We build standard automation and sell it from our catalogue to small factories. Customers who set stones and small pressings into trays by hand have asked us for a tray loading cell with a four-axis SCARA arm.

1. We expect to sell 120 a year.
2. It takes loose parts 3 to 7 mm across, up to 2 g, poured in from behind while it runs. It sets them, turned to a given angle, into trays of 100 x 80 mm with 42 pockets of 8 mm, seven by six at 12 mm pitch. Placing must be within 0.3 mm.
3. A new kind of part must need no new mechanical tooling.
4. It loads at least 8 parts a minute.
5. The arm reaches 400 mm and carries 3 kg, so that customers can fit their own tools.
6. It stands within 950 mm wide, 1,150 mm deep (without the mains cord) and 1,800 mm high, and weighs at most 280 kg. The tray lies 700 to 900 mm above the floor.
7. Two people roll it into place and level it on a floor that is 10 mm out. On its wheels, a 200 N push at the top must not tip it.
8. The work surface bears a person leaning with 500 N. A closed door bears a 300 N pull at its handle.
9. Supply: 220 V single phase, at most 1,500 W, and shop air. Rooms of 10 to 35 °C.
10. The site provides the guarding. Its guard switch or light curtain connects by an 8-pole M12 plug, and the cell must not run without it. The cell has its own emergency stop; a stop must not let the load drop.
11. Whatever feeds the parts must come out for repair without disturbing the arm's alignment.
12. We have a general metalworking and assembly shop, with regular suppliers for castings, plastics, rubber, springs, printing, forgings, plating, electronics and catalogue components.

# The design

**Finding loose parts without tooling**

A tooled bowl feeder would sort the parts mechanically, but each new part would need a new track. I use a flat shaken bowl with a camera above it instead. A new part is then a matter of teaching.

The bowl is 274 x 178 mm inside. The camera's lens ends about 646 mm above the bowl's floor. With a 16 mm lens and a 2/3 inch sensor it sees 8.8 x 646 / 16 = 355 mm by 266 mm, so its field covers the whole bowl.

A part may sit off-centre on the needle. A second camera under a port in the deck looks at the held part before it is placed.

The needle's bore is 1.6 mm. At 80 kPa it holds 2.0 mm² x 0.08 = 0.16 N, eight times the weight of a 2 g part.

**Where the arm stands**

Hanging the arm from the hood would free the deck. But the hood stands on posts that rise 767 mm above the deck frame, so each swing of the arm would shake the upper camera, and the base would crowd its view. The arm therefore stands on the deck.

The hopper's chute comes through the back wall behind the bowl, so the arm goes to the right of it. Its axis is 150 mm in front of the wall. The links are 225 and 175 mm, which gives the 400 mm reach. The farthest tray pocket is 337 mm from the axis and the camera port 149 mm. With the elbow folded to 145° the needle comes in to 129 mm, so both are in reach.

The bowl's left end is 407 to 425 mm away, so it is out of reach. I accept this, because the shaker moves parts back toward the middle.

Toward the wall, J1 works to 83°, and a bolted yoke with a rubber buffer stops it at 85°. The straight arm is then still 19° short of the wall.

**One plate for arm and lower camera**

Arm and lower camera are fixed to the same 12 mm steel deck plate, so they move together. A 6 mm plate would have an eighth of the bending stiffness. Over it lies a 1.5 mm stainless skin, whose window locates the tray.

The frame under it is welded from sawn 40 x 40 x 3 tube. At 120 a year a welding jig serves well. Hole patterns that span two tubes are drilled after welding, through a template, so weld distortion doesn't shift them.

**Getting the feeder out**

The shaker is 122 mm high and stands on a shelf 628 mm above the floor. A 40 mm rail under the deck's front edge would leave 108.5 mm, and the deck and arm would have to come off. A flat 40 x 20 rail leaves 128.5 mm. With console, bowl and four bolts out, the shaker slides forward.

The bowl shakes with 3 mm free all round. A soft foam strip under the skin closes that gap to small parts.

**Shoulder and elbow**

Both axes are vertical, so their motors only accelerate mass. I take 3 kg for the inner arm, 4.5 kg for the outer arm, 1 kg for shaft and tool, and 3 kg payload. Stretched out, that is about 1.2 kg m² at J1.

- J1: 0.64 N m x 50 x 0.75 = 24 N m rated, or 20 rad/s². A 90° swing takes 2 x √(1.57 / 20) = 0.56 s.
- J2: 0.32 N m x 50 x 0.75 = 12 N m rated.

Strain-wave reducers of sizes 20 and 17 are bought with crossed-roller bearings, which take the tilting moment. At J1 this is about 33 N m at rest with 3 kg at full reach. Both reducers are sunk into the inner arm, which keeps the arm low.

**Lift and roll in one shaft**

A separate slide with a roll motor on it would put that motor's mass on the lift. A 16 mm ball screw and spline shaft with two rotary nuts leaves both motors on the arm, and its 11 mm bore carries the vacuum.

- Lift: a 30:44 belt and a 16 mm lead give 0.32 x 44/30 x 2π / 0.016 = 184 N, about 150 N after losses. Payload, shaft and tool need 39 N. The motor's 0.32 N m brake locks the screw nut when the power is cut. The roll axis has no brake, though, and the load puts 39 x 0.016 / 2π = 0.1 N m on the shaft. Only friction in the roll drive keeps it from turning and sinking. Before release the roll motor must get the same 0.32 N m brake, which holds 3.2 N m at the shaft through the 10:1 belts. Its extra 25 mm would run into the conduit's plate and the brake button, so these and the leads below them must make way, and the controller's output for brake and lamp must rise from 0.3 to 0.5 A for two 5 W brakes.
- Roll: two belt stages, 18:54 and 18:60, give 10:1 and 2.8 N m rated. At the 5 N m peak the second belt pulls 5 / 0.0286 = 175 N. At 20 N per millimetre, a 9 mm belt would bear 180 N; I use 10 mm, for 200 N.

The stroke is 150 mm. Picking from the bowl and crossing the deck uses about 100 mm; the rest is for longer tools.

**How the pieces are made**

Both arm links are sand-cast in A356 and milled where reducers and nuts seat. From solid, the inner arm would need a 327 x 104 x 54 mm block of 5 kg, much of it cut away for pockets and reducer rooms. The castings have 1.5° draft and 2 mm of stock.

The base column is a sawn extrusion with its screw ports and dowel ribs drawn in. The arm cover is moulded in ABS with 2.5 mm walls and a 3 mm roof. The small nut cover is printed. Panels are laser-cut and folded, and the edges that hands meet are broken by 0.3 mm. On folded panels that is slow hand grinding.

**Stops, supply and leads**

The emergency stop and the site's guard plug are two inputs of one safety relay. Either one opens the drives' safe stop, closes the lift brake and drops two contactors in series. With the guard plug out, the relay can't close.

The 24 V side draws 18.1 A, or 434 W. At 90% efficiency that is 480 W from the mains, beside 1,000 W for the controller. Two fans blow into the cabinet.

Motor leads, encoder leads and the vacuum tube run through one conduit from the base over to the outer arm. It bends on about 84 mm there, only 2.4 times its 34.5 mm diameter. A wider bend would raise the arch, so I treat the conduit as a wear part. Its maker's least moving bend is still to be checked; if that is larger, the arch must rise into the 66 mm left under the hood.

The conduit ends on a steel plate that stays on the arm, and the leads run on from there to the motors. The cover carries none. With the arm swung out from under the hood, it lifts off once the vacuum tube is pulled and three screws are out.

**Assembly and service**

Frame and fixed skins are welded and coated first. Then come castors, electrics, upper camera, feeder, deck and bowl. The arm is built and wired on the bench and bolted down on two dowels. Doors, console, rear panel and roof close the cell. The controller sits behind the rear door, and the hopper's vibrator comes out behind the removable rear panel.

**Check against the brief**

- Parts, trays, angle: met by layout; all 42 pockets are in reach. Filling while it runs: met by the rear panel's 90 x 110 mm window. Placing within 0.3 mm: missed at worst. One arc minute at J1 is 0.12 mm at full reach and 0.1 mm at the farthest pocket, and the tray's play in its window adds up to 0.28 mm diagonally. A spring must push the tray into one corner of the window; then to be tested.
- No new tooling: met for parts that the needle can hold.
- 8 a minute: about 5.4 s of motion per part, or 11 a minute; to be tested with camera and feeder time.
- Reach 400 mm: met. 3 kg: the drives suffice; the bearings' moment rating and the settling time are to be tested. Heavy tools clamp to the shaft, not to the sprung needle.
- Size: met with the arm parked, at 834 mm over vent and side shelf, 1,018 mm over latch and guard plug, and 1,588 mm high. Mass: about 230 kg, met by estimate. Tray top: 793.5 mm, met.
- Rolling: met by calculation. On an even floor each castor carries 58 kg, but on an uneven one two diagonal castors can carry 115 kg each. Castors for 100 kg would fall 15 kg short, so these are rated for 150 kg. Even if the base rail alone held it, a foot plate would bear 1,128 N x 82.5 mm = 93 N m, or 23 MPa of its 235. The wheels sweep 64 mm and pass the feet with 3 mm to spare. The tipping sum counts them swung 25 mm inward. Levelling: met, with 24 mm of stud for the 10 mm.
- Tipping: 200 N x 1.585 m = 317 N m, against 230 x 9.81 x 0.196 = 442 N m with the centre of mass 30 mm off the middle. Met by calculation.
- Leaning: met at the front rail, which alone sags 0.65 mm at 43 MPa of its 235. The plate's edge beside the bowl is to be tested.
- Door pull: the latch cam reaches 222 MPa of its 355; lock, hinges and the folded edge that the cam bears on are to be tested.
- Power: 1,480 W by calculation, only 20 W under the limit; to be tested. The roll brake will take about 6 W of those 20. Shop air: met by layout, through the G1/4 filter regulator on the rear panel. Heat: about 11 K over the room by estimate for 300 W, so 46 °C inside. With the feeder steadily on, the 24 V side alone gives off nearly 480 W, or 18 K. The feeder's duty and the electronics' limits must be worked out; to be tested.
- Guard plug, emergency stop: met by the circuit; to be proved on each cell. Held load: missed, because the roll axis has no brake; to be tested with one.
- Feeder removal: met, with 6.5 mm to spare.

One more weak spot remains. With the elbow folded far toward the wall, the cover would touch the wall before J1's buffer acts. Only the controller's limits prevent that, so the wall still needs a rubber buffer there. The model still lacks this buffer, the tray's spring, the roll brake, and the room and controller output for that brake.

design.py (build123d, millimetres) builds the pieces and their assembly, and ends with product, the parts list, where each made piece names the folder of its shop programs. Its other words: bodies: what moves as one, the first standing still; joins: how the copies of a body hold; joints: a tree, each at 0 in the pose drawn; after: joints that move first; stops: copies that meet at the end of a range; loops: pins that close a linkage; couples: gears, screws, belts and cables; springs: their two ends; cables: drawn only; order: each copy with the way it comes from, and how far; show: about six seconds of the product at work; along: threaded on before the wire is fixed; yearly: how many are made in a year; spec: the ratings, loads, sizes and flows of such a product; drives: what moves each axis; tools: tool points with their payload; unit: two parts of one bought reducer or screw. Part 1 of 6:

FILE: design.py
"""Vision-guided tray loading cell with a four-axis SCARA arm, 400 mm reach."""

import math
from functools import cache

from build123d import *


# ---------------------------------------------------------------- cabinet sizes
HALF = 350                        # half the cabinet's width
DEPTH = 950
SKIN, PANEL, BRACKET, BAR, BLOCK = 1.5, 2, 3, 4, 5   # sheet thicknesses
CLINCH_HOLE, STANDOFF_HOLE, STUD_HOLE = 5.4, 4.2, 4  # for M4 clinch nuts, M3 standoffs and the M4 clinch stud
RIVET_NUT = {5: (7, 9), 6: (9, 11.5)}                # hole, and length as set
EDGE_BREAK = 0.3                  # cut edges that a hand meets are drawn square, and broken by this much before the coat
INSIDE = HALF - SKIN
CORNER_R = 40
SKIRT_Z, CONSOLE_Z, DECK_Z, HOOD_Z, TOP_Z = 95, 630, 790, 1365, 1585
SLOPE, CONSOLE_LENGTH = 30, 319
DECK_Y = (DECK_Z - CONSOLE_Z) / math.tan(math.radians(SLOPE))
WALL_Y, HOOD_Y, FACET, COVE, HOOD_LIP_Y = 710, 270, 27, 45, 320
REAR_Y = DEPTH - PANEL
WALL_EDGE, WALL_EDGE_Z = 22, (DECK_Z, 1312)       # the side skins turn in to meet the back wall

TUBE, TUBE_WALL = 40, 3           # welded frame
FRONT_RAIL_H = 20                 # a flat tube under the deck's front edge
POST_X, SPAN = INSIDE - TUBE / 2, 2 * (INSIDE - TUBE)
FRONT_POST_Y, DECK_POST_Y, WALL_POST_Y, BACK_POST_Y = 61.5, 297, WALL_Y + SKIN + TUBE / 2, REAR_Y - TUBE / 2
PLATE = 12                        # deck plate and foot plates
RAIL_Z, FRONT_POST_TOP, SHELF_Z, SHELF, SHELF_RAIL_X = 111, 640, 620, 8, (-235, 155)
FLOOR_Z, PLATE_Z, ROOF_Z = RAIL_Z + TUBE, DECK_Z - SKIN, TOP_Z - SKIN
DECK_RAIL_Z, HOOD_RAIL_Z, HOOD_RAIL_Y = PLATE_Z - PLATE - TUBE, ROOF_Z - TUBE, 305
CROSS_RAILS = [(141.5, RAIL_Z), (WALL_POST_Y, RAIL_Z), (BACK_POST_Y, RAIL_Z),
               (DECK_POST_Y, SHELF_Z - TUBE), (WALL_POST_Y, SHELF_Z - TUBE), (BACK_POST_Y, SHELF_Z - TUBE),
               (WALL_POST_Y - TUBE, DECK_RAIL_Z), (335, HOOD_RAIL_Z), (BACK_POST_Y, HOOD_RAIL_Z)]

FOOT_X, FOOT_Y, FOOT_D = 296, 65, 96              # the M16 studs pass the base rails by 4.5, room for the weld and its tolerance
CASTOR_PITCH, CASTOR_H, WHEEL_D, WHEEL_TRAIL = 56, 97, 75, 25
CASTOR_AT = (-45, 106)                            # from its foot; the wheel sweeps 64 and swivels clear of the foot's disc
VENT, VENT_T, VENT_PITCH = 125, 12, 105
CABINET_VENT, HOOD_VENT = (155, 272), (455, 1475)

DOOR_W, DOOR_H, DOOR_Z, GAP, DOOR_DEEP = 564, 440, 160, 2.5, 19          # the opening, and the gap round the door
HINGE = (DOOR_W / 2 - GAP - 10, 10)
FLAP_W, FLAP_H, FLAP_Z, FLAP_DEEP, FLAP_PIVOT = 400, 139, 434, 26, 14.5
LATCH_X, LATCH_Z, LATCH_W, LATCH_H, SPINDLE_UP, LATCH_STUDS = -230, 349, 60, 120, 22, [(0, -53), (0, 53)]
PULL_Z, PULL_W, PULL_H, PULL_STUDS = 545.5, 100, 19, 120
GUARD_Y, GUARD_Z, GUARD_SCREWS = 37, (425, 580), [(24, 470), (24, 555)]
CATCH_AT, CATCH_PITCH, CATCH_DEEP = (168, 552), 24, 34
STRIKE_Y, STRIKE_RAMP, DOOR_STOP_X, DOOR_PAD, PAD_SQUEEZE = DOOR_DEEP + 0.5, (2, 26), -230, (60, 14, 6), 2

# rear door and the stays of both doors
SERVICE_AT, SERVICE, SERVICE_LAP, SERVICE_DEEP = (50, 530), (480, 740), 12, 13.5   # the opening in the rear panel; the door laps over it
REAR_HINGE, REAR_HINGE_Z, HINGE_TAB, REAR_LATCH_AT = (312, DEPTH + 10), (250, 760), 10, (188, 760)
REAR_DOOR_Y, SEAL = REAR_Y + STRIKE_Y, (10, 6)
STAY_PINS, STAY_POSTS = [(HINGE[0] - 110, HINGE[1]), (REAR_HINGE[0] - 110, REAR_DOOR_Y - SKIN - 9)], [(50, 130), (42, 933)]
STAY_Z, STAY_W, STAY_SLOT, STAY_BORE = DOOR_Z + GAP + SKIN + BLOCK, 16, (155, 330), 6.3

SCREEN_AT, SCREEN, DISPLAY, SCREEN_BODY, SCREEN_PITCH = (-134, 157), (318, 252), (246, 185), (290, 224), (304, 180)
SWITCH_X, SWITCH_S, SWITCH_HOLE = (104.5, 184.5), (71, 161, 251), 22.3   # IEC 60947-5-1 holes
USB_AT, USB_PORTS, USB_PITCH = (55, 235), (-31, -12, 12, 31), 94
CONSOLE_SCREWS = [(x, s) for x in (-341, 341) for s in (103, 261)] + [(x, 10) for x in (-250, 0, 250)]
LIGHT_BAR, LIGHT_BAR_PITCH = (448, 13), 500

BOWL_AT, BOWL, BOWL_GAP, BOWL_WALL, BOWL_TOP = (-40, 500), (296, 200), 3, 8, 783   # the deck's opening, and the free gap round the bowl
BOWL_Z, BOWL_FLOOR, BOWL_CORNER, BOWL_PITCH, FEEDER_PITCH = 750, 3, 30, (271, 175), (460, 174)
BOWL_BEVEL, BOWL_SKIRT, SKIRT_PRESS = 6, 12, 3                            # the rim slopes inward, and a foam strip bears on the wall
PORT_AT, PORT_BORE, PORT_D, PORT_FLANGE, PORT_PCD = (232, 411), 92, 98, 118, 108
PORT_LEDGE, RING_LIGHT_PITCH, RING_LIGHT_LEAD = (86, -39), 76, (0, 38)
CHUTE_W, CHUTE_H, CHUTE_Y, CHUTE_END, CHUTE_Z = 108, 76, 580, 942, 800
CHUTE_WINDOW, ROBOT_WINDOW = (140, 100, 842), (124, 192, 892)            # width, height and middle's height in the back wall
VIBRATOR_Y, CHUTE_PITCH, MOUNT = 835, (50, 90), 20
VIBRATOR_FEET = [(-55, -65), (55, -65), (-47, 65), (47, 65)]             # wider toward the bowl, so that it fits one way round only
SENSOR_SLOT, SENSOR_SCREWS = (111, 878), [(129, 862), (129, 890)]
SEAM = (-299, 528, 286)
SIDE_SHELF_AT, SIDE_SHELF, SIDE_SHELF_T, SIDE_SHELF_SCREWS = (395, 426), (154, 212), 8, [(-61, y) for y in (-80, 0, 80)]
SHELF_PLUGS = [(65, -90), (65, 90)]
TRAY_AT, TRAY, TRAY_T, POCKET_PITCH, POCKET_D = (40, 340), (100, 80), 5, 12, 8   # on the deck, in front of the bowl
DECK_BOLTS = [(x, y) for x in (-POST_X, POST_X) for y in (302, 565, 685)]
SKIN_SCREWS = [(x, y) for x in (-310, -265, 0, 290) for y in (290, 698) if (x, y) != (290, 698)] + [(325, 640)]
ROOF_SCREWS = [(x, y) for x in (-POST_X, POST_X) for y in (380, 630, 880)]
REAR_SCREWS = [(x, z) for x in (-POST_X, POST_X) for z in (200, 630, 1060, 1490)]
WINDOW_PITCH = (320, 100)
CAMERA_FOOT, CAMERA_Z, CAMERA_PITCH = [(-18, 42.5), (18, 42.5)], -82, (20, 22)   # from the optical axis
CAMERA_RAIL_Y = BOWL_AT[1] + CAMERA_FOOT[0][1]
LOWER_CAMERA_Z, CAMERA_HALF, POST_T, POST_BOLTS = 640, 14.5, 20, (-82, -60)      # the lower camera and its post

# electrical and air gear
GEAR_Y, GEAR_HALF, GEAR_Z = DECK_POST_Y - TUBE / 2 - PANEL, 326, (175, 570)
GEAR_SCREWS = [(x, z) for x in (-319, 319) for z in (200, 545)]
DIN_Z, DIN_LENGTH, DIN_SCREWS = 450, 540, (-255, 0, 255)
DIN_GEAR = {"Breaker": ([-252], 36, 85, 70), "Mains filter": ([-198], 50, 90, 60), "Contactor": ([-144, -96], 45, 78, 85), "Safety relay": ([-48], 45, 99, 114),
            "Earth block": ([18], 72, 56, 45), "Power supply": ([102], 82, 125, 128), "Terminal block": ([204], 108, 56, 45),
            "Hopper fuse": ([264], 12, 56, 45)}                           # places on the rail, width, height, depth
DUCT, DUCT_WALL, SLOT_PITCH, DUCT_OFF = (552, 40, 60), 1.5, 12, 98        # slotted wiring duct; one runs above the rail and one below
FLOOR_DUCT, RISER_Y, RISER_Z, TIE_OFF = (287, 604), 832, (500, 1076), 14
WAYS, GROMMET_HOLE = {"mains": (-264, 285), "drives": (-108, 285), "signals": (60, 285), "24 V": (264, 285), "air": (-18, 200)}, 32   # through the gear plate
IO_AT, IO_BOARD, IO_PITCH, SPACER, BOARD_T = (160, 262), (100, 70), (90, 60), 8, 1.6
IO_PLUGS = {"supply": (28, 27), "inputs": (-20, 27), "vacuum": (-27, -27), "blow": (-9, -27), "hopper": (9, -27), "light": (27, -27)}
BATTERY_AT, BATTERY_BOARD, BATTERY_PITCH, BATTERY_PLUG = (-186, 270), (86, 64), (78, 56), (6, 24)
CELLS, CELL_PEGS = [(2, 5), (2, -14)], [(-23.25, 6), (23.25, -6)]         # two AA holders, Keystone 2460
EJECTOR_AT, EJECTOR_PITCH, EARTH_AT = (-18, 268), 70, (-120, 215)
CONTROLLER_AT, CONTROLLER, CONTROLLER_PITCH = (70, 560), (355, 130, 195), (375, 90)
CONTROLLER_STUD = (-160, 70)                                              # its earth stud, below the mains inlet
COMPUTER_AT, COMPUTER, COMPUTER_PITCH = (130, 815), (200, 160, 70), (220, 110)
PLUG_AT = (120, 1440)
GLAND_AT, ISOLATOR_AT, REGULATOR_AT, REAR_PITCH, AIR_ENTRY = (-255, 230), (-255, 800), (-245, 420), 48, (-293, 500)
GUARD_SOCKET_AT = (240, 980)
FILL_WINDOW, FILL_Z, FILL_GUARD, FILL_GUARD_Z, FILL_LIP = (90, 110), 985, (100, 80), (CHUTE_Z + CHUTE_H + 2, 1050), 62
FRAME_STUD_Z, DOOR_STUD, CONSOLE_STUD, REAR_STUD, REAR_DOOR_STUD = 195, (215, 230), (270, 110), (-265, 310), (-190, 260)

# ---------------------------------------------------------------- arm sizes
J1_AT, LINK_1, LINK_2 = (230, 560), 225, 175
J1_POSE, J2_POSE, J1_RANGE, J2_RANGE, STROKE_UP, STROKE_DOWN = 3, -96, 115, 145, 45, 105
BASE_HALF, BASE_FRONT, BASE_REAR, BASE_CHAMFER, BASE_WALL = 50, -50, 130, 16, 5
BASE_FOOT, COLUMN_H, BASE_TOP, FLANGE_T = 15.5, 145, 172.5, 12            # heights from the deck plate
BASE_PORTS = [(x, -37) for x in (-37, 37)] + [(x, 120) for x in (-40, 40)]
BASE_BOLTS, BASE_DOWELS = [(x, y) for x in (-58, 58) for y in (-45, 75)], [(-58, 15), (58, 15)]
DOWEL_PRESS, DOWEL_SLIP, DOWEL_FLOAT, DOWEL_DEEP = 5.98, 6.02, 2, 10     # for 6 m6 x 20 dowels; the second of each pair enters a slot
COLUMN_DOWELS = [(-42, 45), (42, 45)]                                    # in both ends of the column
DUCT_Y, BASE_EARTH_AT, SPOT_FACE = 98, (30, 72), (12, 0.5)               # earth points have a bare spot face
J1_WALL_RANGE = 83                                                       # toward the back wall, just past the bowl's far corner
J1_STOPS = [(J1_RANGE + 2, 64), (-J1_WALL_RANGE - 2, 52)]                # where each buffer is met, and how far along the arm
J1_BUFFER, YOKE_H, YOKE_SCREWS = (24, 10), 28, [(-37, DUCT_Y), (37, DUCT_Y), (-37, 68)]
BASE_WINDOW, REAR_PANEL, REAR_PANEL_SCREWS = (60, 104), (92, 135), [(x, z) for x in (-25, 25) for z in (-60, 60)]
BASE_SOCKETS, SOCKET_THREADS, BASE_AIR, PANEL_STUD = [(0, -32), (-13, 12)], (25, 20), (18, 10), (15, 38)   # power, signals

# servo motors: flange, length, pilot, its height, shaft, its length, bolt circle, screw
SERVO_200, SERVO_100, FLANGE_LIP = (60, 85, 50, 3, 14, 30, 70, 5), (40, 75, 30, 2.5, 8, 25, 46, 4), 5
SERVO_BRAKED = (SERVO_100[0], 100, *SERVO_100[2:])
# strain-wave reducers: flange, bolt circle, screws, body, gear, output hub
REDUCER_20, REDUCER_17 = (90, 82, 8, 72, 52, 58), (80, 71, 6, 62, 44, 48)
REDUCER_H, REDUCER_FLANGE, REDUCER_PILOT, OUTPUT_PILOT, OUTPUT_BORE, RATIO = 38, 10, 56, 20, 12, 50
CORD, GLAND_DEEP, GLAND_W, REDUCER_SEAL, MOTOR_SEAL = 1.5, 1.2, 2.1, 60, 54   # O-rings, squeezed by a fifth

SHOULDER_R, ELBOW_R, ARM_WAIST, ARM_H, ARM_BEVEL, ARM_LIFT, ELBOW_GAP, WEB = 52, 50, 86, 54, 3, 2, 8, 10
SIDE_THREADS, SIDE_DEEP = [(turn, z) for turn in (55, -55) for z in (10, 44)], 10   # angle and height; for a shipping brace, plugged in use
CAP_D, CAP_T, CAP_PCD, CAP_RECESS = 68, 8, 60, 52
J2_STOP_R, J2_STOP_ANGLE, STOP_SEAT, J2_BUFFER = 60, 10, (13.5, 1.5), (12.5, 32, 6)   # the buffer meets a screw's head at 148 degrees
STOCK, DRAFT = 2, 1.5                                                    # on the sand castings

# outer arm: x runs from the elbow to the shaft, z from the underside
POST_TOP, LIFT_POST_TOP, NUT_PLATE, NUT_WALL_R, NUT_ROOM_R, NUT_BOLT_R = 58, 47, 10, 41, 32.5, 36.5
MOTOR_AT, MOTOR_POSTS, IDLER_AT, IDLER_SCREWS = (48, 23), [(10, 43), (22, 43), (73.5, 23)], (109, -20.5), [(-19, -6.5), (-19, 6.5)]
GUIDE, GUIDE_X, GUIDE_DEEP, GUIDE_PLAY = (16, 14), 2, 2.5, 0.08          # the groove for the idler housing's tongue
PILLARS, STRAP_SCREWS, NOSE_COVER_SCREW = [(8, -30), (8, 30)], [(-10, 7), (10, 7)], [(0, 7)]
NUT_COVER_SCREWS, SLEEVE, ARM_EARTH_AT = [(134, -8), (134, 8)], (6, 3), (108, 38)
RING_D, RING_FLANGE, RING_PCD, NUT_D, NUT_PCD, LEAD = 48, 64, 56, 36, 27, 16     # BNS 1616 ball screw and spline
QUILL_D, QUILL_BORE, QUILL_Z = 16, 11, (-120, 208)                       # tool shaft 16 h7
SPLINE_NUT_Z, SCREW_NUT_Z, J3_BUFFER = (-29, 21), (46.5, 86), 4
COLLAR_D, COLLAR_H, COLLAR_SCREW, COLLAR_WAY = 30, 13, (11, 3.5), 35.5    # the screw's head sweeps 32.3, and passes both covers
BELT_PITCH, FACE, BELT_W, BELT_T = 3, 9.5, 9, 1.2                        # 3GT, which bears 20 N a millimetre of width
SECOND_W = 10                                                            # the second roll belt and its teeth; it pulls 175 N at J4's peak
ROLL_Z, PINION_Z, LIFT_Z, FIRST_Z = 22, 22.5, 36, 47                     # undersides of the rows of teeth
IDLER_Z, BEARING_625, BEARING_698 = (15.5, 35), (5, 8, 16, 5), (8, 11, 19, 6)   # undersides of the idler's bearings; bore, inner ring, outside, width
T_SMALL, T_IDLER, T_SPLINE, T_LIFT, T_SCREW = 18, 54, 60, 30, 44
COVER_WALL, COVER_TOP, DUCT_X, BUTTON_X, TURRET_D, TURRET_TOP = 2.5, 173, 7, 44, 40, 162
COVER_ROUND, LIP_SETBACK = 1.5, (0, 0.5, 3, 0)                           # radius of its inside corners, and how far its slot's lips stand back from the strap
# rows of the cover: height, rear, nose, half width at the rear and at the nose, rear corner radius
COVER_ROWS = [(0, -40, 226, 59, 48, 30), (33, -39, 224.5, 58.2, 47.2, 30), (66, -37.5, 220.5, 57.3, 46, 29),
              (100, -34, 211.5, 55.8, 43.8, 27), (135, -28, 195, 53.5, 40, 24), (175, -17, 168, 49, 34, 20)]
CREASE = [(-50, 169), (0, 171), (30, 171), (68, 167), (121, 153), (161, 133), (210, 99), (240, 72)]
PILLAR_H = 155
DUCT_TOP = FLANGE_T + PILLAR_H + PANEL
STRAP, STRAP_W, STRAP_GAP = [(-24, DUCT_TOP), (-38.5, 108), (-44.7, 50), (-44.7, 0)], 45, 6   # the duct plate runs down behind the cover
TONGUE_X, TONGUE_W, TONGUE_Z, FITTING_SLEEVE = (57, 73), 36, 150, (14, 10)   # and forward under its roof, to the lamp and the air fittings
CROWN = [(110, 152.5), (230, 126)]
LAMP_AT, *AIR_FITTINGS = [(x, y, TONGUE_Z + FITTING_SLEEVE[1]) for x, y in ((119, 12), (107, -10), (88, 1), (88, 21))]
# what runs through the conduit: diameter, and place in the cable clamps
HARNESS = {"J2 motor": (5, -8, 3), "J2 encoder": (4, -8, -3), "J3 motor": (5, -1, 9), "J3 encoder": (4, 5, 7), "J4 motor": (5, 5, -7), "J4 encoder": (4, -1, -9),
           "brake": (3, 2, 0), "lamp": (3, 9, 2), "earth": (3, -3, 0), "vacuum": (4, 9, -3)}
HOLDER_SCREWS, HOLDER_SCREW_Z, HOLDER_END = (-15, 15), 14.5, -42         # from the end of the shaft
PLUNGER_D, PLUNGER_END, NEEDLE_GIVE, KEY_Z, KEY_D = 8, HOLDER_END + 1, 5, -14, 3   # the needle's sprung slide
SPRING_WIRE, SPRING_D, SPRING_COILS, SPRING_FREE, SPRING_FITTED = 0.6, 10, 5, 20, 14     # 1.9 N at rest, 3.5 N pushed home

PITCH = {2: 0.4, 3: 0.5, 4: 0.7, 5: 0.8, 6: 1, 8: 1.25, 10: 1, 12: 1, 16: 2, 20: 1.5, 22: 1, 25: 1.5, 32: 1.5}
CLEAR = {2: 2.4, 3: 3.4, 4: 4.5, 5: 5.5, 6: 6.6, 8: 9}
CUT, ORIGIN, LEAD_IN = Mode.SUBTRACT, [(0, 0)], 0.5


# ---------------------------------------------------------------- features
def grid(pitch, at=(0, 0)):
    """The four corners of a rectangle."""
    return [(at[0] + i * pitch[0] / 2, at[1] + j * pitch[1] / 2) for i in (-1, 1) for j in (-1, 1)]


def circle(pcd, count, start=0, at=(0, 0)):
    """Points on a bolt circle."""
    turns = [math.radians(start + 360 * k / count) for k in range(count)]
    return [(at[0] + pcd / 2 * math.cos(t), at[1] + pcd / 2 * math.sin(t)) for t in turns]


def shifted(points, by):
    return [(x + by[0], y + by[1]) for x, y in points]


def pair(pitch, at=(0, 0)):
    return shifted([(-pitch / 2, 0), (pitch / 2, 0)], at)


def boss(d, z0, z1, at=ORIGIN, plane=Plane.XY, mode=Mode.ADD):
    """Round stock between two levels of a plane."""
    with Locations(*[plane.location * Pos(x, y, (z0 + z1) / 2) for x, y in at]):
        Cylinder(d / 2, abs(z1 - z0), mode=mode)


def hole(d, z0, z1, at=ORIGIN, plane=Plane.XY):
    boss(d, z0, z1, at, plane, CUT)


def drafted(d, root, tip, at=ORIGIN, mode=Mode.ADD):
    """A moulded boss or a core pin, d across at its tip, with one degree of draft."""
    for centre in at:
        turned([(0, root), (d + 2 * abs(tip - root) * math.tan(math.radians(1)), root), (d, tip), (0, tip)], centre, mode)


def tapped(size, mouth, end, at=ORIGIN, plane=Plane.XY):
    """A blind thread; its drill goes three pitches further."""
    hole(size, mouth, end, at, plane)
    hole(size - PITCH[size], end, end + math.copysign(3 * PITCH[size], end - mouth), at, plane)


def seat(d, mouth, end, at=ORIGIN):
    """A fitted bore with a lead-in at its mouth."""
    hole(d, mouth, end, at)
    inward = math.copysign(LEAD_IN, end - mouth)
    for centre in at:
        turned([(0, mouth), (d + 2 * LEAD_IN, mouth), (d, mouth + inward), (0, mouth + inward)], centre, CUT)


def slotted(length, rows, at):
    """Cuts a slot along x; rows are its (width, z), and length lies between its centres."""
    outlines = []
    for wide, z in rows:
        with BuildSketch(Plane.XY.offset(z)) as outline:
            with Locations(at):
                SlotCenterToCenter(length, wide)
        outlines.append(outline.sketch)
    if rows[0][0] == rows[1][0]:
        extrude(outlines[0], rows[1][1] - rows[0][1], dir=(0, 0, 1), mode=CUT)
    else:
        loft([outline.face() for outline in outlines], ruled=True, mode=CUT)


def dowel_seats(mouth, end, at):
    """A reamed hole and a slot that points at it, each with a lead-in."""
    seat(DOWEL_SLIP, mouth, end, at[:1])
    slotted(DOWEL_FLOAT, [(DOWEL_SLIP, mouth), (DOWEL_SLIP, end)], at[1])
    slotted(DOWEL_FLOAT, [(DOWEL_SLIP + 2 * LEAD_IN, mouth), (DOWEL_SLIP - 2 * LEAD_IN, mouth + math.copysign(2 * LEAD_IN, end - mouth))], at[1])


def countersunk(size, top, bottom, at, plane=Plane.XY):
    """For ISO 10642 heads."""
    hole(CLEAR[size], top, bottom, at, plane)
    with Locations(*[plane.location * Pos(x, y, top) for x, y in at]):
        Cone(size / 2, 1.12 * size, 0.62 * size, align=(Align.CENTER, Align.CENTER, Align.MAX), mode=CUT)


def pad(size, z0, z1, at=ORIGIN, r=0, plane=Plane.XY, mode=Mode.ADD):
    """A rectangle with corners of radius r, between two levels of a plane."""
    with BuildSketch(plane.offset(min(z0, z1))) as outline:
        with Locations(*at):
            RectangleRounded(*size, r) if r else Rectangle(*size)
    extrude(outline.sketch, abs(z1 - z0), dir=plane.z_dir, mode=mode)


def pocket(size, z0, z1, at=ORIGIN, r=0, plane=Plane.XY):
    pad(size, z0, z1, at, r, plane, CUT)


def prism(points, z0, z1, r=0, plane=Plane.XY, mode=Mode.ADD):
    with BuildSketch(plane.offset(z0)) as outline:
        Polygon(*points, align=None)
        if r:
            fillet(outline.vertices(), r)
    extrude(outline.sketch, z1 - z0, dir=plane.z_dir, mode=mode)


def hexagon(flats, z0, z1, mode=Mode.ADD):
    prism(circle(flats / math.cos(math.pi / 6), 6), z0, z1, mode=mode)


def turned(profile, at=(0, 0), mode=Mode.ADD):
    """A profile of (diameter, z) revolved about an upright axis."""
    with BuildSketch(Plane.XZ.shift_origin((0, 0, 0)).offset(-at[1])) as section:
        Polygon(*[(at[0] + d / 2, z) for d, z in profile], align=None)
    revolve(section.sketch.faces(), Axis((*at, 0), (0, 0, 1)), mode=mode)


def fold(outside, z0, z1, t=SKIN, r=None, plane=Plane.XY):
    """Sheet bent along a line of outside corners, with inside radius r."""
    r, corners = r or t, [Vector(p) for p in outside]
    ways = [(b - a).normalized() for a, b in zip(corners, corners[1:])]
    side = math.copysign(1, ways[0].cross(ways[1]).Z)
    normals = [Vector(-w.Y, w.X) * side for w in ways]
    inside = [p + (m + n) * (t / (1 + m.dot(n))) for p, m, n in zip(corners, normals[:1] + normals, normals + normals[-1:])]
    back = [a.cross(b).Z * side < 0 for a, b in zip(ways, ways[1:])]      # bends that turn the other way
    with BuildSketch(plane.offset(z0)) as section:
        with BuildLine():
            FilletPolyline(*corners, radius=[r if b else r + t for b in back])
            FilletPolyline(*inside, radius=[r + t if b else r for b in back])
            Line(corners[0], inside[0])
            Line(corners[-1], inside[-1])
        make_face()
    extrude(section.sketch, z1 - z0, dir=plane.z_dir)


def lip(a, b, deep, relief, plane=Plane.XZ):
    """A flange folded back from the edge a to b of a panel, which lies to the left of it; with a relief at each end."""
    start, end = plane.from_local_coords(a), plane.from_local_coords(b)
    along, length = (end - start).normalized(), (end - start).length
    face = Plane(start, along, plane.z_dir)
    pocket((length, 2 * SKIN), -SKIN, 0, [(length / 2, SKIN)], plane=face)
    pocket((relief, 2.5 * SKIN), -SKIN, 0, [(relief / 2, 1.25 * SKIN), (length - relief / 2, 1.25 * SKIN)], plane=face)
    fold([(3 * SKIN, 0), (0, 0), (0, -deep)], relief, length - relief, plane=Plane(start, face.y_dir, along))


def sides(w, z0, z1):
    """Bottom, right, top and left edge of a panel, each with the panel to its left."""
    corners = [(-w / 2, z0), (w / 2, z0), (w / 2, z1), (-w / 2, z1)]
    return list(zip(corners, corners[1:] + corners[:1]))


def under_console(y):
    return CONSOLE_Z + y * math.tan(math.radians(SLOPE)) - PANEL / math.cos(math.radians(SLOPE))


def box_tube(length, high=TUBE):
    """EN 10219 tube, along z."""
    pad((TUBE, high), 0, length, r=4)
    pocket((TUBE - 2 * TUBE_WALL, high - 2 * TUBE_WALL), 0, length, r=1)


# ---------------------------------------------------------------- frame
TUBE_LENGTH = {"base rail": REAR_Y - FRONT_POST_Y + TUBE / 2, "cross rail": SPAN, "front post": FRONT_POST_TOP - FLOOR_Z, "deck post": DECK_RAIL_Z - FLOOR_Z,
               "tall post": HOOD_RAIL_Z - FLOOR_Z, "deck rail": WALL_POST_Y - DECK_POST_Y, "hood rail": REAR_Y - HOOD_RAIL_Y,
               "shelf rail": WALL_POST_Y - DECK_POST_Y - TUBE}
DECK_RAIL_Y = DECK_POST_Y - TUBE / 2


def frame_tube(kind, size=None, at=()):
    """A length of tube with holes for rivet nuts in its -y wall; a pattern that spans two tubes is drilled through one template after welding."""
    with BuildPart() as tube:
        box_tube(TUBE_LENGTH[kind])
        if size:
            hole(RIVET_NUT[size][0], TUBE / 2, TUBE / 2 - TUBE_WALL, at, Plane.XZ)
    return tube.part


@cache
def make_base_rail():
    return frame_tube("base rail")


@cache
def make_cross_rail():
    return frame_tube("cross rail")


@cache
def make_front_rail():
    with BuildPart() as rail:
        box_tube(SPAN, FRONT_RAIL_H)
    return rail.part


@cache
def make_shelf_rail():
    return frame_tube("shelf rail")


@cache
def make_front_post():
    return frame_tube("front post")


@cache
def make_wall_post():
    return frame_tube("tall post")


@cache
def make_back_post():
    return frame_tube("tall post", 5, [(0, z - FLOOR_Z) for x, z in REAR_SCREWS if x > 0])


@cache
def make_left_deck_post():
    return frame_tube("deck post", 5, [(x + POST_X, z - FLOOR_Z) for x, z in GEAR_SCREWS if x < 0])


@cache
def make_right_deck_post():
    return frame_tube("deck post", 5, [(x - POST_X, z - FLOOR_Z) for x, z in GEAR_SCREWS if x > 0])


@cache
def make_deck_rail():
    return frame_tube("deck rail", 6, [(0, y - DECK_RAIL_Y) for x, y in DECK_BOLTS if x > 0])


@cache
def make_hood_rail():
    return frame_tube("hood rail", 5, [(0, y - HOOD_RAIL_Y) for x, y in ROOF_SCREWS if x > 0])


@cache
def make_camera_rail():
    return frame_tube("cross rail", 5, [(0, SPAN / 2 + BOWL_AT[0] + x) for x, y in CAMERA_FOOT])


@cache
def make_foot_plate():
    with BuildPart() as plate:
        prism([(-85, -21), (45, -21), (45, CASTOR_AT[1] + 40), (-85, CASTOR_AT[1] + 40)], 0, PLATE, r=6)
        hole(16, 0, PLATE)
        hole(6, 0, PLATE, grid((CASTOR_PITCH,) * 2, CASTOR_AT))
    return plate.part


FLOOR_SCREWS = grid(CONTROLLER_PITCH, CONTROLLER_AT) + grid(COMPUTER_PITCH, COMPUTER_AT)
DOOR_STOP_Y = DOOR_DEEP + DOOR_PAD[2] - PAD_SQUEEZE
FLOOR_GAP, DOOR_STOP_W, DOOR_STOP_H, HINGE_NOTCH = 1, 80, 26, (46, 24)


@cache
def make_floor():
    """Its nose follows the front skin and closes the cabinet from below; its tab carries the foam pad that the door shuts against"""
    front, posts, relief = SKIN + FLOOR_GAP, FRONT_POST_Y - TUBE / 2 - FLOOR_GAP, DOOR_STOP_Y + 2.5 * PANEL
    with BuildPart() as floor:
        with BuildSketch() as outline:
            with Locations((0, front)):
                Rectangle(SPAN - 2 * FLOOR_GAP, REAR_Y - 2 - front, align=(Align.CENTER, Align.MIN))
                Rectangle(2 * (INSIDE - FLOOR_GAP), posts - front, align=(Align.CENTER, Align.MIN))
            fillet(outline.vertices().group_by(Axis.Y)[0], CORNER_R - front)
            fillet(outline.vertices().group_by(Axis.Y)[-1], 3)
        extrude(amount=PANEL)
        pocket(HINGE_NOTCH, 0, PANEL, [HINGE], r=3)                       # round the door's lower hinge block and its weld
        pocket((DOOR_STOP_W + 2 * PANEL, relief), 0, PANEL, [(DOOR_STOP_X, relief / 2)])
        hole(PANEL, 0, PANEL, pair(DOOR_STOP_W + PANEL, (DOOR_STOP_X, relief)))
        fold([(relief, 0), (DOOR_STOP_Y, 0), (DOOR_STOP_Y, DOOR_STOP_H)], DOOR_STOP_X - DOOR_STOP_W / 2, DOOR_STOP_X + DOOR_STOP_W / 2, PANEL, plane=Plane.YZ)
        hole(CLINCH_HOLE, 0, PANEL, FLOOR_SCREWS)
    return floor.part


@cache
def make_feeder_shelf():
    """Two rails run under it, beside the feeder's bolts."""
    with BuildPart() as shelf:
        prism([(-290, 285), (210, 285), (210, 620), (60, 620), (60, 940), (-140, 940), (-140, 620), (-290, 620)], 0, SHELF, r=10)
        pocket((340, 150), 0, SHELF, [BOWL_AT], r=20)
        hole(8, 0, SHELF, grid(FEEDER_PITCH, BOWL_AT))
        hole(6, 0, SHELF, shifted(VIBRATOR_FEET, (BOWL_AT[0], VIBRATOR_Y)))
    return shelf.part


# ---------------------------------------------------------------- skins
@cache
def make_front_skin():
    """The front with both round corners; its top edge follows the console."""
    z0, z1, high = DOOR_Z - SKIRT_Z, DOOR_Z + DOOR_H - SKIRT_Z, 600
    top = lambda y: under_console(y) - SKIRT_Z
    with BuildPart() as above:
        for turn in range(0, 91, 15):
            way = Vector(math.sin(math.radians(turn)), -math.cos(math.radians(turn)))
            with BuildSketch(Plane((HALF - CORNER_R, CORNER_R, top(CORNER_R * (1 + way.Y))), way, way.cross(Vector(0, 0, 1)))):
                with Locations((CORNER_R, 50)):
                    Rectangle(10, 100)
        loft(ruled=True)
    with BuildPart() as skin:
        fold([(-HALF, FRONT_POST_Y), (-HALF, 0), (HALF, 0), (HALF, FRONT_POST_Y)], 0, high, r=CORNER_R - SKIN)
        pocket((2 * (HALF - CORNER_R), 10), top(0), high)
        prism([(CORNER_R, top(CORNER_R)), (70, top(70)), (70, high), (CORNER_R, high)], -HALF, HALF, plane=Plane.YZ, mode=CUT)
        add([above.part, above.part.mirror(Plane.YZ)], mode=CUT)
        pocket((DOOR_W, DOOR_H), -SKIN, 0, [(0, (z0 + z1) / 2)], plane=Plane.XZ)
        bottom, _, head, _ = sides(DOOR_W, z0, z1)
        lip(*bottom[::-1], DOOR_DEEP, SKIN)
        lip(*head[::-1], DOOR_DEEP, SKIN)
        lip((-DOOR_W / 2, z0 + 30), (-DOOR_W / 2, z1 - 30), STRIKE_Y, SKIN)
        (rise, run), land = STRIKE_RAMP, LATCH_Z + SPINDLE_UP - 14 - SKIRT_Z   # the latch's cam climbs this ramp and draws the door in
        prism([(STRIKE_Y - rise, z0 + 30), (STRIKE_Y, z0 + 30), (STRIKE_Y, land), (STRIKE_Y - rise, land - run)], -DOOR_W / 2 - SKIN, -DOOR_W / 2, plane=Plane.YZ, mode=CUT)
        hole(6.4, z0 - SKIN, z1 + SKIN, [HINGE])
    return skin.part


@cache
def make_hinge_block():
    """Welded to the door frame's lip or into a door, it takes a pivot screw"""
    with BuildPart() as block:
        pad((40, 15), 0, BLOCK, [(0, 1.5)], r=2)
        hole(5, 0, BLOCK)
    return block.part


@cache
def make_side_skin():
    """The left one, drawn in y and z of the cabinet."""
    with BuildPart() as skin:
        prism([(FRONT_POST_Y, SKIRT_Z), (DEPTH, SKIRT_Z), (DEPTH, TOP_Z), (HOOD_Y + FACET, TOP_Z), (HOOD_Y, TOP_Z - FACET), (HOOD_Y, HOOD_Z + FACET),
               (HOOD_Y + FACET, HOOD_Z), (WALL_Y - COVE, HOOD_Z), (WALL_Y, HOOD_Z - COVE), (WALL_Y, PLATE_Z), (DECK_Y + 1.5, PLATE_Z),
               (FRONT_POST_Y, under_console(FRONT_POST_Y))], 0, SKIN)
        for vent in (CABINET_VENT, HOOD_VENT):
            hole(112, 0, SKIN, [vent])
            hole(CLEAR[4], 0, SKIN, grid((VENT_PITCH,) * 2, vent))
        lip(*[(WALL_Y, -z) for z in WALL_EDGE_Z], WALL_EDGE, 2.5 * SKIN, Plane((0, 0, 0), (1, 0, 0), (0, 0, -1)))
    return skin.part


@cache
def make_right_side_skin():
    return mirror(make_side_skin(), Plane.XY)


@cache
def make_back_wall():
    """Wall, cove and the hood's floor in one sheet."""
    with BuildPart() as wall:
        y, z = WALL_Y + SKIN, HOOD_Z + SKIN
        cove = COVE + SKIN * (2 - math.sqrt(2))
        fold([(y, PLATE_Z - PLATE), (y, z - cove), (y - cove, z), (HOOD_LIP_Y, z)], -INSIDE, INSIDE, plane=Plane.YZ)
        pocket((2 * WALL_EDGE + 0.6, WALL_EDGE_Z[1] - WALL_EDGE_Z[0] - 7), -y, -WALL_Y, pair(2 * HALF, (0, sum(WALL_EDGE_Z) / 2)), plane=Plane.XZ)
        pocket(CHUTE_WINDOW[:2], -y, -WALL_Y, [(BOWL_AT[0], CHUTE_WINDOW[2])], 12, Plane.XZ)
        pocket(ROBOT_WINDOW[:2], -y, -WALL_Y, [(J1_AT[0], ROBOT_WINDOW[2])], 10, Plane.XZ)
        pocket((8, 36), -y, -WALL_Y, [SENSOR_SLOT], 2, Plane.XZ)
        hole(CLEAR[3], -y, -WALL_Y, SENSOR_SCREWS, Plane.XZ)
        hole(90, HOOD_Z, z, [BOWL_AT])                                    # for the camera
        hole(CLEAR[4], HOOD_Z, z, grid(WINDOW_PITCH, BOWL_AT))
    return wall.part


FACET_PLANE = Plane((0, HOOD_Y + FACET / 2, TOP_Z - FACET / 2), (1, 0, 0), (0, -1, 1))


@cache
def make_hood_front():
    with BuildPart() as hood:
        fold([(HOOD_LIP_Y, HOOD_Z), (HOOD_Y + FACET, HOOD_Z), (HOOD_Y, HOOD_Z + FACET), (HOOD_Y, TOP_Z - FACET), (HOOD_Y + FACET, TOP_Z), (HOOD_LIP_Y, TOP_Z)],
             -INSIDE, INSIDE, plane=Plane.YZ)
        pocket(LIGHT_BAR, -2, 1, r=1, plane=FACET_PLANE)
        hole(CLEAR[4], -2, 1, pair(LIGHT_BAR_PITCH), FACET_PLANE)
    return hood.part


@cache
def make_roof():
    with BuildPart() as roof:
        pad((2 * INSIDE - 1, DEPTH - HOOD_LIP_Y - 1), 0, SKIN, [(0, (DEPTH + HOOD_LIP_Y + 1) / 2)], r=2)
        hole(CLEAR[5], 0, SKIN, ROOF_SCREWS)
    return roof.part


REAR_GEAR_SCREWS = pair(REAR_PITCH, ISOLATOR_AT) + pair(REAR_PITCH, REGULATOR_AT)


@cache
def make_rear_panel():
    """The hopper is filled through its window; the wired gear sits on the strip beside the door's opening"""
    with BuildPart() as panel:
        pad((2 * INSIDE - 1, ROOF_Z - SKIRT_Z - 1), 0, PANEL, [(0, (ROOF_Z + SKIRT_Z - 1) / 2)], r=2)
        pocket(SERVICE, 0, PANEL, [SERVICE_AT], r=10)
        pocket(FILL_WINDOW, 0, PANEL, [(BOWL_AT[0], FILL_Z)], r=15)
        hole(CLEAR[5], 0, PANEL, REAR_SCREWS)
        hole(20.5, 0, PANEL, [GLAND_AT])
        hole(34, 0, PANEL, [ISOLATOR_AT])
        hole(12.5, 0, PANEL, [AIR_ENTRY])
        hole(16.5, 0, PANEL, [GUARD_SOCKET_AT])
        hole(CLINCH_HOLE, 0, PANEL, REAR_GEAR_SCREWS)
        hole(STUD_HOLE, 0, PANEL, [REAR_STUD])
    return panel.part


def folded_tray(w, z0, z1, deep, edges=slice(4)):
    """A panel that faces -y, with its edges folded back."""
    pad((w, z1 - z0), -SKIN, 0, [(0, (z0 + z1) / 2)], plane=Plane.XZ)
    for edge in sides(w, z0, z1)[edges]:
        lip(*edge, deep, 2.5 * SKIN)


@cache
def make_fill_guard():
    """Behind the rear panel's window; its cheeks stand within the chute's width, and no hand reaches past it"""
    with BuildPart() as guard:
        folded_tray(FILL_GUARD[0], *FILL_GUARD_Z, FILL_GUARD[1], slice(1, 4))
    return guard.part


@cache
def make_fill_lip():
    """Welded between the guard's cheeks, it slopes from the window's sill to well inside the chute's end"""
    with BuildPart() as slope:
        pad((FILL_GUARD[0] - 2 * SKIN, FILL_LIP), 0, SKIN, [(0, -FILL_LIP / 2)])
    return slope.part


REAR_DOOR = (SERVICE[0] + 2 * SERVICE_LAP, SERVICE[1] + 2 * SERVICE_LAP)


def latch_holes(at):
    pocket((45, 89), -SKIN, 0, [at], 2, Plane.XZ)
    hole(CLEAR[4], -SKIN, 0, shifted(LATCH_STUDS, at), Plane.XZ)


@cache
def make_rear_door():
    """Drawn from behind; it opens on controller, computer, hopper drive and the arm's plugs"""
    with BuildPart() as door:
        folded_tray(REAR_DOOR[0], SERVICE_AT[1] - REAR_DOOR[1] / 2, SERVICE_AT[1] + REAR_DOOR[1] / 2, SERVICE_DEEP)
        latch_holes(REAR_LATCH_AT)
    return door.part


@cache
def make_door_stay():
    """It swings on the door; the end of its slot meets the post's screw before the door meets the cabinet"""
    near, far = STAY_SLOT
    with BuildPart() as stay:
        with BuildSketch():
            with Locations((far / 2 + 1, 0)):
                SlotCenterToCenter(far + 2, STAY_W)
            with Locations(((near + far) / 2, 0)):
                SlotCenterToCenter(far - near, STAY_BORE, mode=CUT)
        extrude(amount=BRACKET)
        hole(STAY_BORE, 0, BRACKET)
    return stay.part


STAY_POST_H, STAY_THREAD = STAY_Z - FLOOR_Z - PANEL, 8
STAY_POST = [(0, 0), (20, 0), (20, STAY_POST_H - 1), (18, STAY_POST_H), (0, STAY_POST_H)]


@cache
def make_stay_post():
    """Welded on the floor, over a cross rail"""
    with BuildPart() as post:
        turned(STAY_POST)
        tapped(5, STAY_POST_H, STAY_POST_H - STAY_THREAD)
    return post.part


SWITCHES = [(x, s) for s in SWITCH_S for x in SWITCH_X]                   # red, green, yellow, stop, two selectors
USB_SCREWS = shifted([(0, -USB_PITCH / 2), (0, USB_PITCH / 2)], USB_AT)


@cache
def make_console():
    with BuildPart() as console:
        with BuildSketch(Plane.XY.offset(-PANEL)) as outline:
            Rectangle(2 * HALF, CONSOLE_LENGTH, align=(Align.CENTER, Align.MIN))
            fillet(outline.vertices().group_by(Axis.Y)[0], CORNER_R + 3)
        extrude(amount=PANEL)
        pocket((SCREEN_BODY[0] + 2, SCREEN_BODY[1] + 2), -PANEL, 0, [SCREEN_AT], r=2)
        pocket((7.5, 14.5), -PANEL, 0, [(USB_AT[0], USB_AT[1] + s) for s in USB_PORTS], r=1)
        hole(SWITCH_HOLE, -PANEL, 0, SWITCHES)
        hole(CLEAR[4], -PANEL, 0, CONSOLE_SCREWS + grid(SCREEN_PITCH, SCREEN_AT))
        hole(CLEAR[3], -PANEL, 0, USB_SCREWS)
    return console.part


RIB, RIB_S = (680, 20), 302


@cache
def make_console_rib():
    """Stitch-welded under the console's free edge, it takes a blow on the stop button"""
    with BuildPart() as rib:
        pad(RIB, 0, BAR, r=2)
    return rib.part


@cache
def make_console_seat():
    """Welded inside the skins, it takes the console's screws"""
    with BuildPart() as seat:
        with BuildSketch(Plane.XY.offset(-PANEL - BAR)) as outline:
            with Locations((0, 1)):
                Rectangle(2 * INSIDE, 290, align=(Align.CENTER, Align.MIN))
            fillet(outline.vertices().group_by(Axis.Y)[0], CORNER_R + 6)
            with Locations((0, 221)):
                RectangleRounded(2 * INSIDE - 40, 400, CORNER_R - 14, mode=CUT)
        extrude(amount=BAR)
        hole(4, -PANEL, -PANEL - BAR, CONSOLE_SCREWS)
    return seat.part


@cache
def make_door():
    w, z0, z1 = DOOR_W - 2 * GAP, DOOR_Z + GAP, DOOR_Z + DOOR_H - GAP
    with BuildPart() as door:
        folded_tray(w, z0, z1, DOOR_DEEP)
        pocket((FLAP_W, FLAP_H), -SKIN, 0, [(0, FLAP_Z + FLAP_H / 2)], plane=Plane.XZ)
        for edge in sides(FLAP_W, FLAP_Z, FLAP_Z + FLAP_H)[1::2]:
            lip(*edge[::-1], FLAP_DEEP, SKIN)
        latch_holes((LATCH_X, LATCH_Z))
        hole(6.3, z0, z1, [HINGE])
        hole(6.4, -FLAP_W / 2 - SKIN, FLAP_W / 2 + SKIN, [(FLAP_PIVOT, FLAP_Z + FLAP_PIVOT)], Plane.YZ)
    return door.part


@cache
def make_flap():
    """It folds down, carries the keyboard, and then lies on the door's edge."""
    w, z0, z1 = FLAP_W - 2 * GAP, FLAP_Z + GAP, FLAP_Z + FLAP_H - GAP
    with BuildPart() as flap:
        folded_tray(w, z0, z1, FLAP_DEEP, slice(1, 4))
        pocket((PULL_W + 0.4, PULL_H + 0.4), -SKIN, 0, [(0, PULL_Z)], 0.8, Plane.XZ)
        hole(6.3, -w / 2, w / 2, [(FLAP_PIVOT, FLAP_Z + FLAP_PIVOT)], Plane.YZ)
    return flap.part


@cache
def make_flap_cheek():
    """Drawn in y and z of the cabinet; welded behind the door's lip, it takes the flap's pivot and the guard"""
    with BuildPart() as cheek:
        pad((26, FLAP_H - 6), 0, BLOCK, [(17, FLAP_Z + FLAP_H / 2)], r=2)
        hole(5, 0, BLOCK, [(FLAP_PIVOT, FLAP_Z + FLAP_PIVOT)])
        hole(4, 0, BLOCK, GUARD_SCREWS)
    return cheek.part


GUARD_HALF = FLAP_W / 2 + 2 * SKIN + BLOCK


@cache
def make_flap_guard():
    """Drawn from behind; it shuts the flap's opening off from the mains gear"""
    with BuildPart() as guard:
        folded_tray(2 * GUARD_HALF, *GUARD_Z, GUARD_Y - SKIN - 1)
        hole(5, -GUARD_HALF, GUARD_HALF, [(GUARD_Y - y, z) for y, z in GUARD_SCREWS], Plane.YZ)
        hole(CLEAR[3], -SKIN, 0, pair(CATCH_PITCH, (-CATCH_AT[0], CATCH_AT[1])), Plane.XZ)
    return guard.part


@cache
def make_latch_cam():
    with BuildPart() as cam:
        pad((74, 24), 0, BLOCK, [(-25, 0)], r=8)
        pocket((8.2, 8.2), 0, BLOCK)
    return cam.part


# ---------------------------------------------------------------- deck, feeder, cameras
PORT_SCREWS, BASE_FOOT_SIZE, BASE_FOOT_Y = circle(PORT_PCD, 3, 90), (132, 206), 35
POST_SCREWS_AT = shifted([(CAMERA_HALF + POST_T / 2, y) for y in POST_BOLTS], PORT_AT)


@cache
def make_deck_plate():
    with BuildPart() as plate:
        pad((2 * INSIDE - 3, WALL_Y - 2 - 280), -PLATE, 0, [(0, (WALL_Y - 2 + 280) / 2)], r=6)
        pocket((BOWL[0] + 16, BOWL[1] + 16), -PLATE, 0, [BOWL_AT], r=12)
        hole(PORT_D + 1, -PLATE, 0, [PORT_AT])
        countersunk(6, 0, -PLATE, DECK_BOLTS)
        countersunk(5, 0, -PLATE, POST_SCREWS_AT)
        hole(8, -PLATE, 0, shifted(BASE_BOLTS, J1_AT))
        hole(DOWEL_PRESS, -PLATE, 0, shifted(BASE_DOWELS, J1_AT))
        hole(5, -PLATE, 0, shifted(SIDE_SHELF_SCREWS, SIDE_SHELF_AT))
        hole(4, -PLATE, 0, SKIN_SCREWS + shifted(PORT_SCREWS, PORT_AT))
    return plate.part

@cache
def make_deck_skin():
    """Its notch is open to the wall, so that it comes off with the arm in place."""
    with BuildPart() as skin:
        pad((2 * HALF, WALL_Y - DECK_Y), 0, SKIN, [(0, (WALL_Y + DECK_Y) / 2)], r=1)
        pocket(BOWL, 0, SKIN, [BOWL_AT], r=6)
        pocket((TRAY[0] + 0.4, TRAY[1] + 0.4), 0, SKIN, [TRAY_AT], r=5.5)   # locates the tray
        pocket((BASE_FOOT_SIZE[0] + 2, BASE_FOOT_SIZE[1] + 42), 0, SKIN, [(J1_AT[0], J1_AT[1] + BASE_FOOT_Y + 20)], r=6)
        pocket((2, SEAM[2]), 0, SKIN, [SEAM[:2]])
        hole(PORT_FLANGE + 1, 0, SKIN, [PORT_AT])
        hole(CLEAR[4], 0, SKIN, SKIN_SCREWS)
        hole(CLEAR[5], 0, SKIN, shifted(SIDE_SHELF_SCREWS, SIDE_SHELF_AT))
    return skin.part


PORT_END = PORT_LEDGE[1] - 2
PORT_RING = [(PORT_LEDGE[0], PORT_END), (PORT_D - 1, PORT_END), (PORT_D, PORT_END + 0.5), (PORT_D, 0), (PORT_FLANGE, 0), (PORT_FLANGE, 2),
             (PORT_BORE + 1, 2), (PORT_BORE, 1.5), (PORT_BORE, PORT_LEDGE[1]), PORT_LEDGE]


@cache
def make_port_ring():
    with BuildPart() as ring:
        turned(PORT_RING)
        hole(CLEAR[4], 0, 2, PORT_SCREWS)
    return ring.part


@cache
def make_port_window():
    """Lies on the ring's ledge and keeps dropped parts off the lens; the ring light stands on it, so that it can't mirror the light"""
    with BuildPart() as window:
        boss(PORT_BORE - 0.8, 0, BRACKET)
        hole(CLEAR[3], 0, BRACKET, pair(RING_LIGHT_PITCH))
        hole(6, 0, BRACKET, [RING_LIGHT_LEAD])
    return window.part


@cache
def make_side_shelf():
    """It carries the mouse; a fence runs along the outer half of its front, and two screws close the threads at its outer corners."""
    w, d = SIDE_SHELF
    with BuildPart() as shelf:
        pad(SIDE_SHELF, 0, SIDE_SHELF_T, r=3)
        pad((76, 6), SIDE_SHELF_T, SIDE_SHELF_T + 4, [(w / 2 - 41, 3 - d / 2)], r=2)
        countersunk(5, SIDE_SHELF_T, 0, SIDE_SHELF_SCREWS)
        hole(5, 0, SIDE_SHELF_T, SHELF_PLUGS)
    return shelf.part


TRAY_POCKETS = [((i - 3) * POCKET_PITCH, (j - 2.5) * POCKET_PITCH) for i in range(7) for j in range(6)]


@cache
def make_tray():
    with BuildPart() as tray:
        pad(TRAY, 0, TRAY_T, r=6)
        hole(POCKET_D, TRAY_T - 2, TRAY_T, TRAY_POCKETS)
    return tray.part


BOWL_OUTSIDE = tuple(size - 2 * BOWL_GAP for size in BOWL)
BOWL_INSIDE, BOWL_H = tuple(size - 2 * BOWL_WALL for size in BOWL_OUTSIDE), BOWL_TOP - BOWL_Z - BOWL_FLOOR
BOWL_FLOOR_SCREWS = [(x, side * (BOWL_INSIDE[1] + BOWL_WALL) / 2) for x in (-80, 0, 80) for side in (-1, 1)]


@cache
def make_bowl():
    """It shakes within a soft skirt, and what lands on its rim slides back in. With its four thumb screws out, it tilts up at the front and lifts out from under the chute."""
    with BuildPart() as bowl:
        pad(BOWL_OUTSIDE, 0, BOWL_H, r=4)
        pocket(BOWL_INSIDE, 0, BOWL_H, r=BOWL_CORNER)
        chamfer(bowl.faces().sort_by(Axis.Z)[-1].inner_wires()[0].edges(), BOWL_BEVEL)
        hole(CLEAR[4], 0, BOWL_H, grid(BOWL_PITCH))
        tapped(3, 0, 8, BOWL_FLOOR_SCREWS)
    return bowl.part


@cache
def make_bowl_floor():
    """Natural, translucent sheet: the feeder's light shines through it. Drawn from below"""
    with BuildPart() as floor:
        pad(BOWL_OUTSIDE, -BOWL_FLOOR, 0, r=4)
        hole(CLEAR[4], -BOWL_FLOOR, 0, grid(BOWL_PITCH))
        countersunk(3, 0, -BOWL_FLOOR, BOWL_FLOOR_SCREWS)
    return floor.part


@cache
def make_chute():
    """The hopper's tray; its mouth points to -y and stands over the bowl."""
    length = CHUTE_END - CHUTE_Y
    with BuildPart() as chute:
        fold([(-CHUTE_W / 2, CHUTE_H), (-CHUTE_W / 2, 0), (CHUTE_W / 2, 0), (CHUTE_W / 2, CHUTE_H)], -length, 0, plane=Plane.XZ)
        fillet(chute.edges().filter_by(Axis.X).group_by(Axis.Z)[-1].group_by(Axis.Y)[0], 20)
        hole(CLEAR[5], 0, SKIN, grid(CHUTE_PITCH, (0, VIBRATOR_Y - CHUTE_Y)))
    return chute.part


@cache
def make_chute_end():
    """Welded all round, it closes the trough"""
    with BuildPart() as end:
        pad((CHUTE_W, CHUTE_H), 0, SKIN, [(0, CHUTE_H / 2)], r=SKIN)
    return end.part


@cache
def make_chute_curtain():
    """Black rubber behind the wall's window; it keeps stray parts and light out, and clears the shaking chute."""
    with BuildPart() as curtain:
        pad((CHUTE_WINDOW[0] + 26, CHUTE_WINDOW[1] + 26), 0, BRACKET, r=10)
        pocket((CHUTE_W + 6, CHUTE_WINDOW[1] - 10), 0, BRACKET, r=3)
    return curtain.part


ENTRY_HOLES = [(-x, z + BASE_FOOT + COLUMN_H / 2 + PLATE_Z - ROBOT_WINDOW[2]) for x, z in BASE_SOCKETS + [BASE_AIR]]


@cache
def make_entry_sheet():
    """Black rubber behind the wall's window; the arm's plugs pass through it, and its slit middle folds up for a hand to reach them."""
    with BuildPart() as sheet:
        pad((ROBOT_WINDOW[0] + 26, ROBOT_WINDOW[1] + 26), 0, BRACKET, r=10)
        with BuildSketch():
            RectangleRounded(104, 176, 10)
            RectangleRounded(99, 171, 7.5, mode=CUT)
            with Locations((0, 88)):
                Rectangle(110, 24, mode=CUT)
        extrude(amount=BRACKET, mode=CUT)
        for d, at in zip((*SOCKET_THREADS, 10), ENTRY_HOLES):
            hole(d + 2, 0, BRACKET, [at])
    return sheet.part


@cache
def make_camera_window():
    with BuildPart() as window:
        pad((WINDOW_PITCH[0] + 20, WINDOW_PITCH[1] + 20), 0, BRACKET, r=6)
        hole(CLEAR[4], 0, BRACKET, grid(WINDOW_PITCH))
    return window.part


@cache
def make_camera_bracket():
    """Carries the camera in the hood"""
    with BuildPart() as bracket:
        fold([(54, 0), (CAMERA_HALF, 0), (CAMERA_HALF, CAMERA_Z - 22)], -28, 28, BLOCK, plane=Plane.YZ)
        hole(CLEAR[5], -BLOCK, 0, CAMERA_FOOT)
        hole(CLEAR[3], -CAMERA_HALF - BLOCK, -CAMERA_HALF, grid(CAMERA_PITCH, (0, CAMERA_Z)), Plane.XZ)
    return bracket.part


POST_DROP, POST_THREAD = PLATE_Z - PLATE - LOWER_CAMERA_Z, 14


@cache
def make_camera_post():
    """Hangs the lower camera from the deck plate, which also carries the arm; drawn in y and z from the optical axis"""
    front, back, toe = POST_BOLTS[0] - 9, POST_BOLTS[1] + 9, 20
    with BuildPart() as post:
        prism([(front, 0), (front, toe - POST_DROP), (back, -toe - POST_DROP), (16, -toe - POST_DROP), (16, toe - POST_DROP), (back, toe - POST_DROP), (back, 0)], 0, POST_T)
        fillet(post.edges().filter_by(Axis.Z).sort_by_distance((back, toe - POST_DROP, 0))[0], 12)
        hole(CLEAR[3], 0, POST_T, grid(CAMERA_PITCH, (0, -POST_DROP)))
        hole(6.5, BLOCK, POST_T, grid(CAMERA_PITCH, (0, -POST_DROP)))
        tapped(5, 0, POST_THREAD, [(y, POST_T / 2) for y in POST_BOLTS], Plane.XZ)
    return post.part


DIN_RAIL_SCREWS = [(x, DIN_Z) for x in DIN_SCREWS]
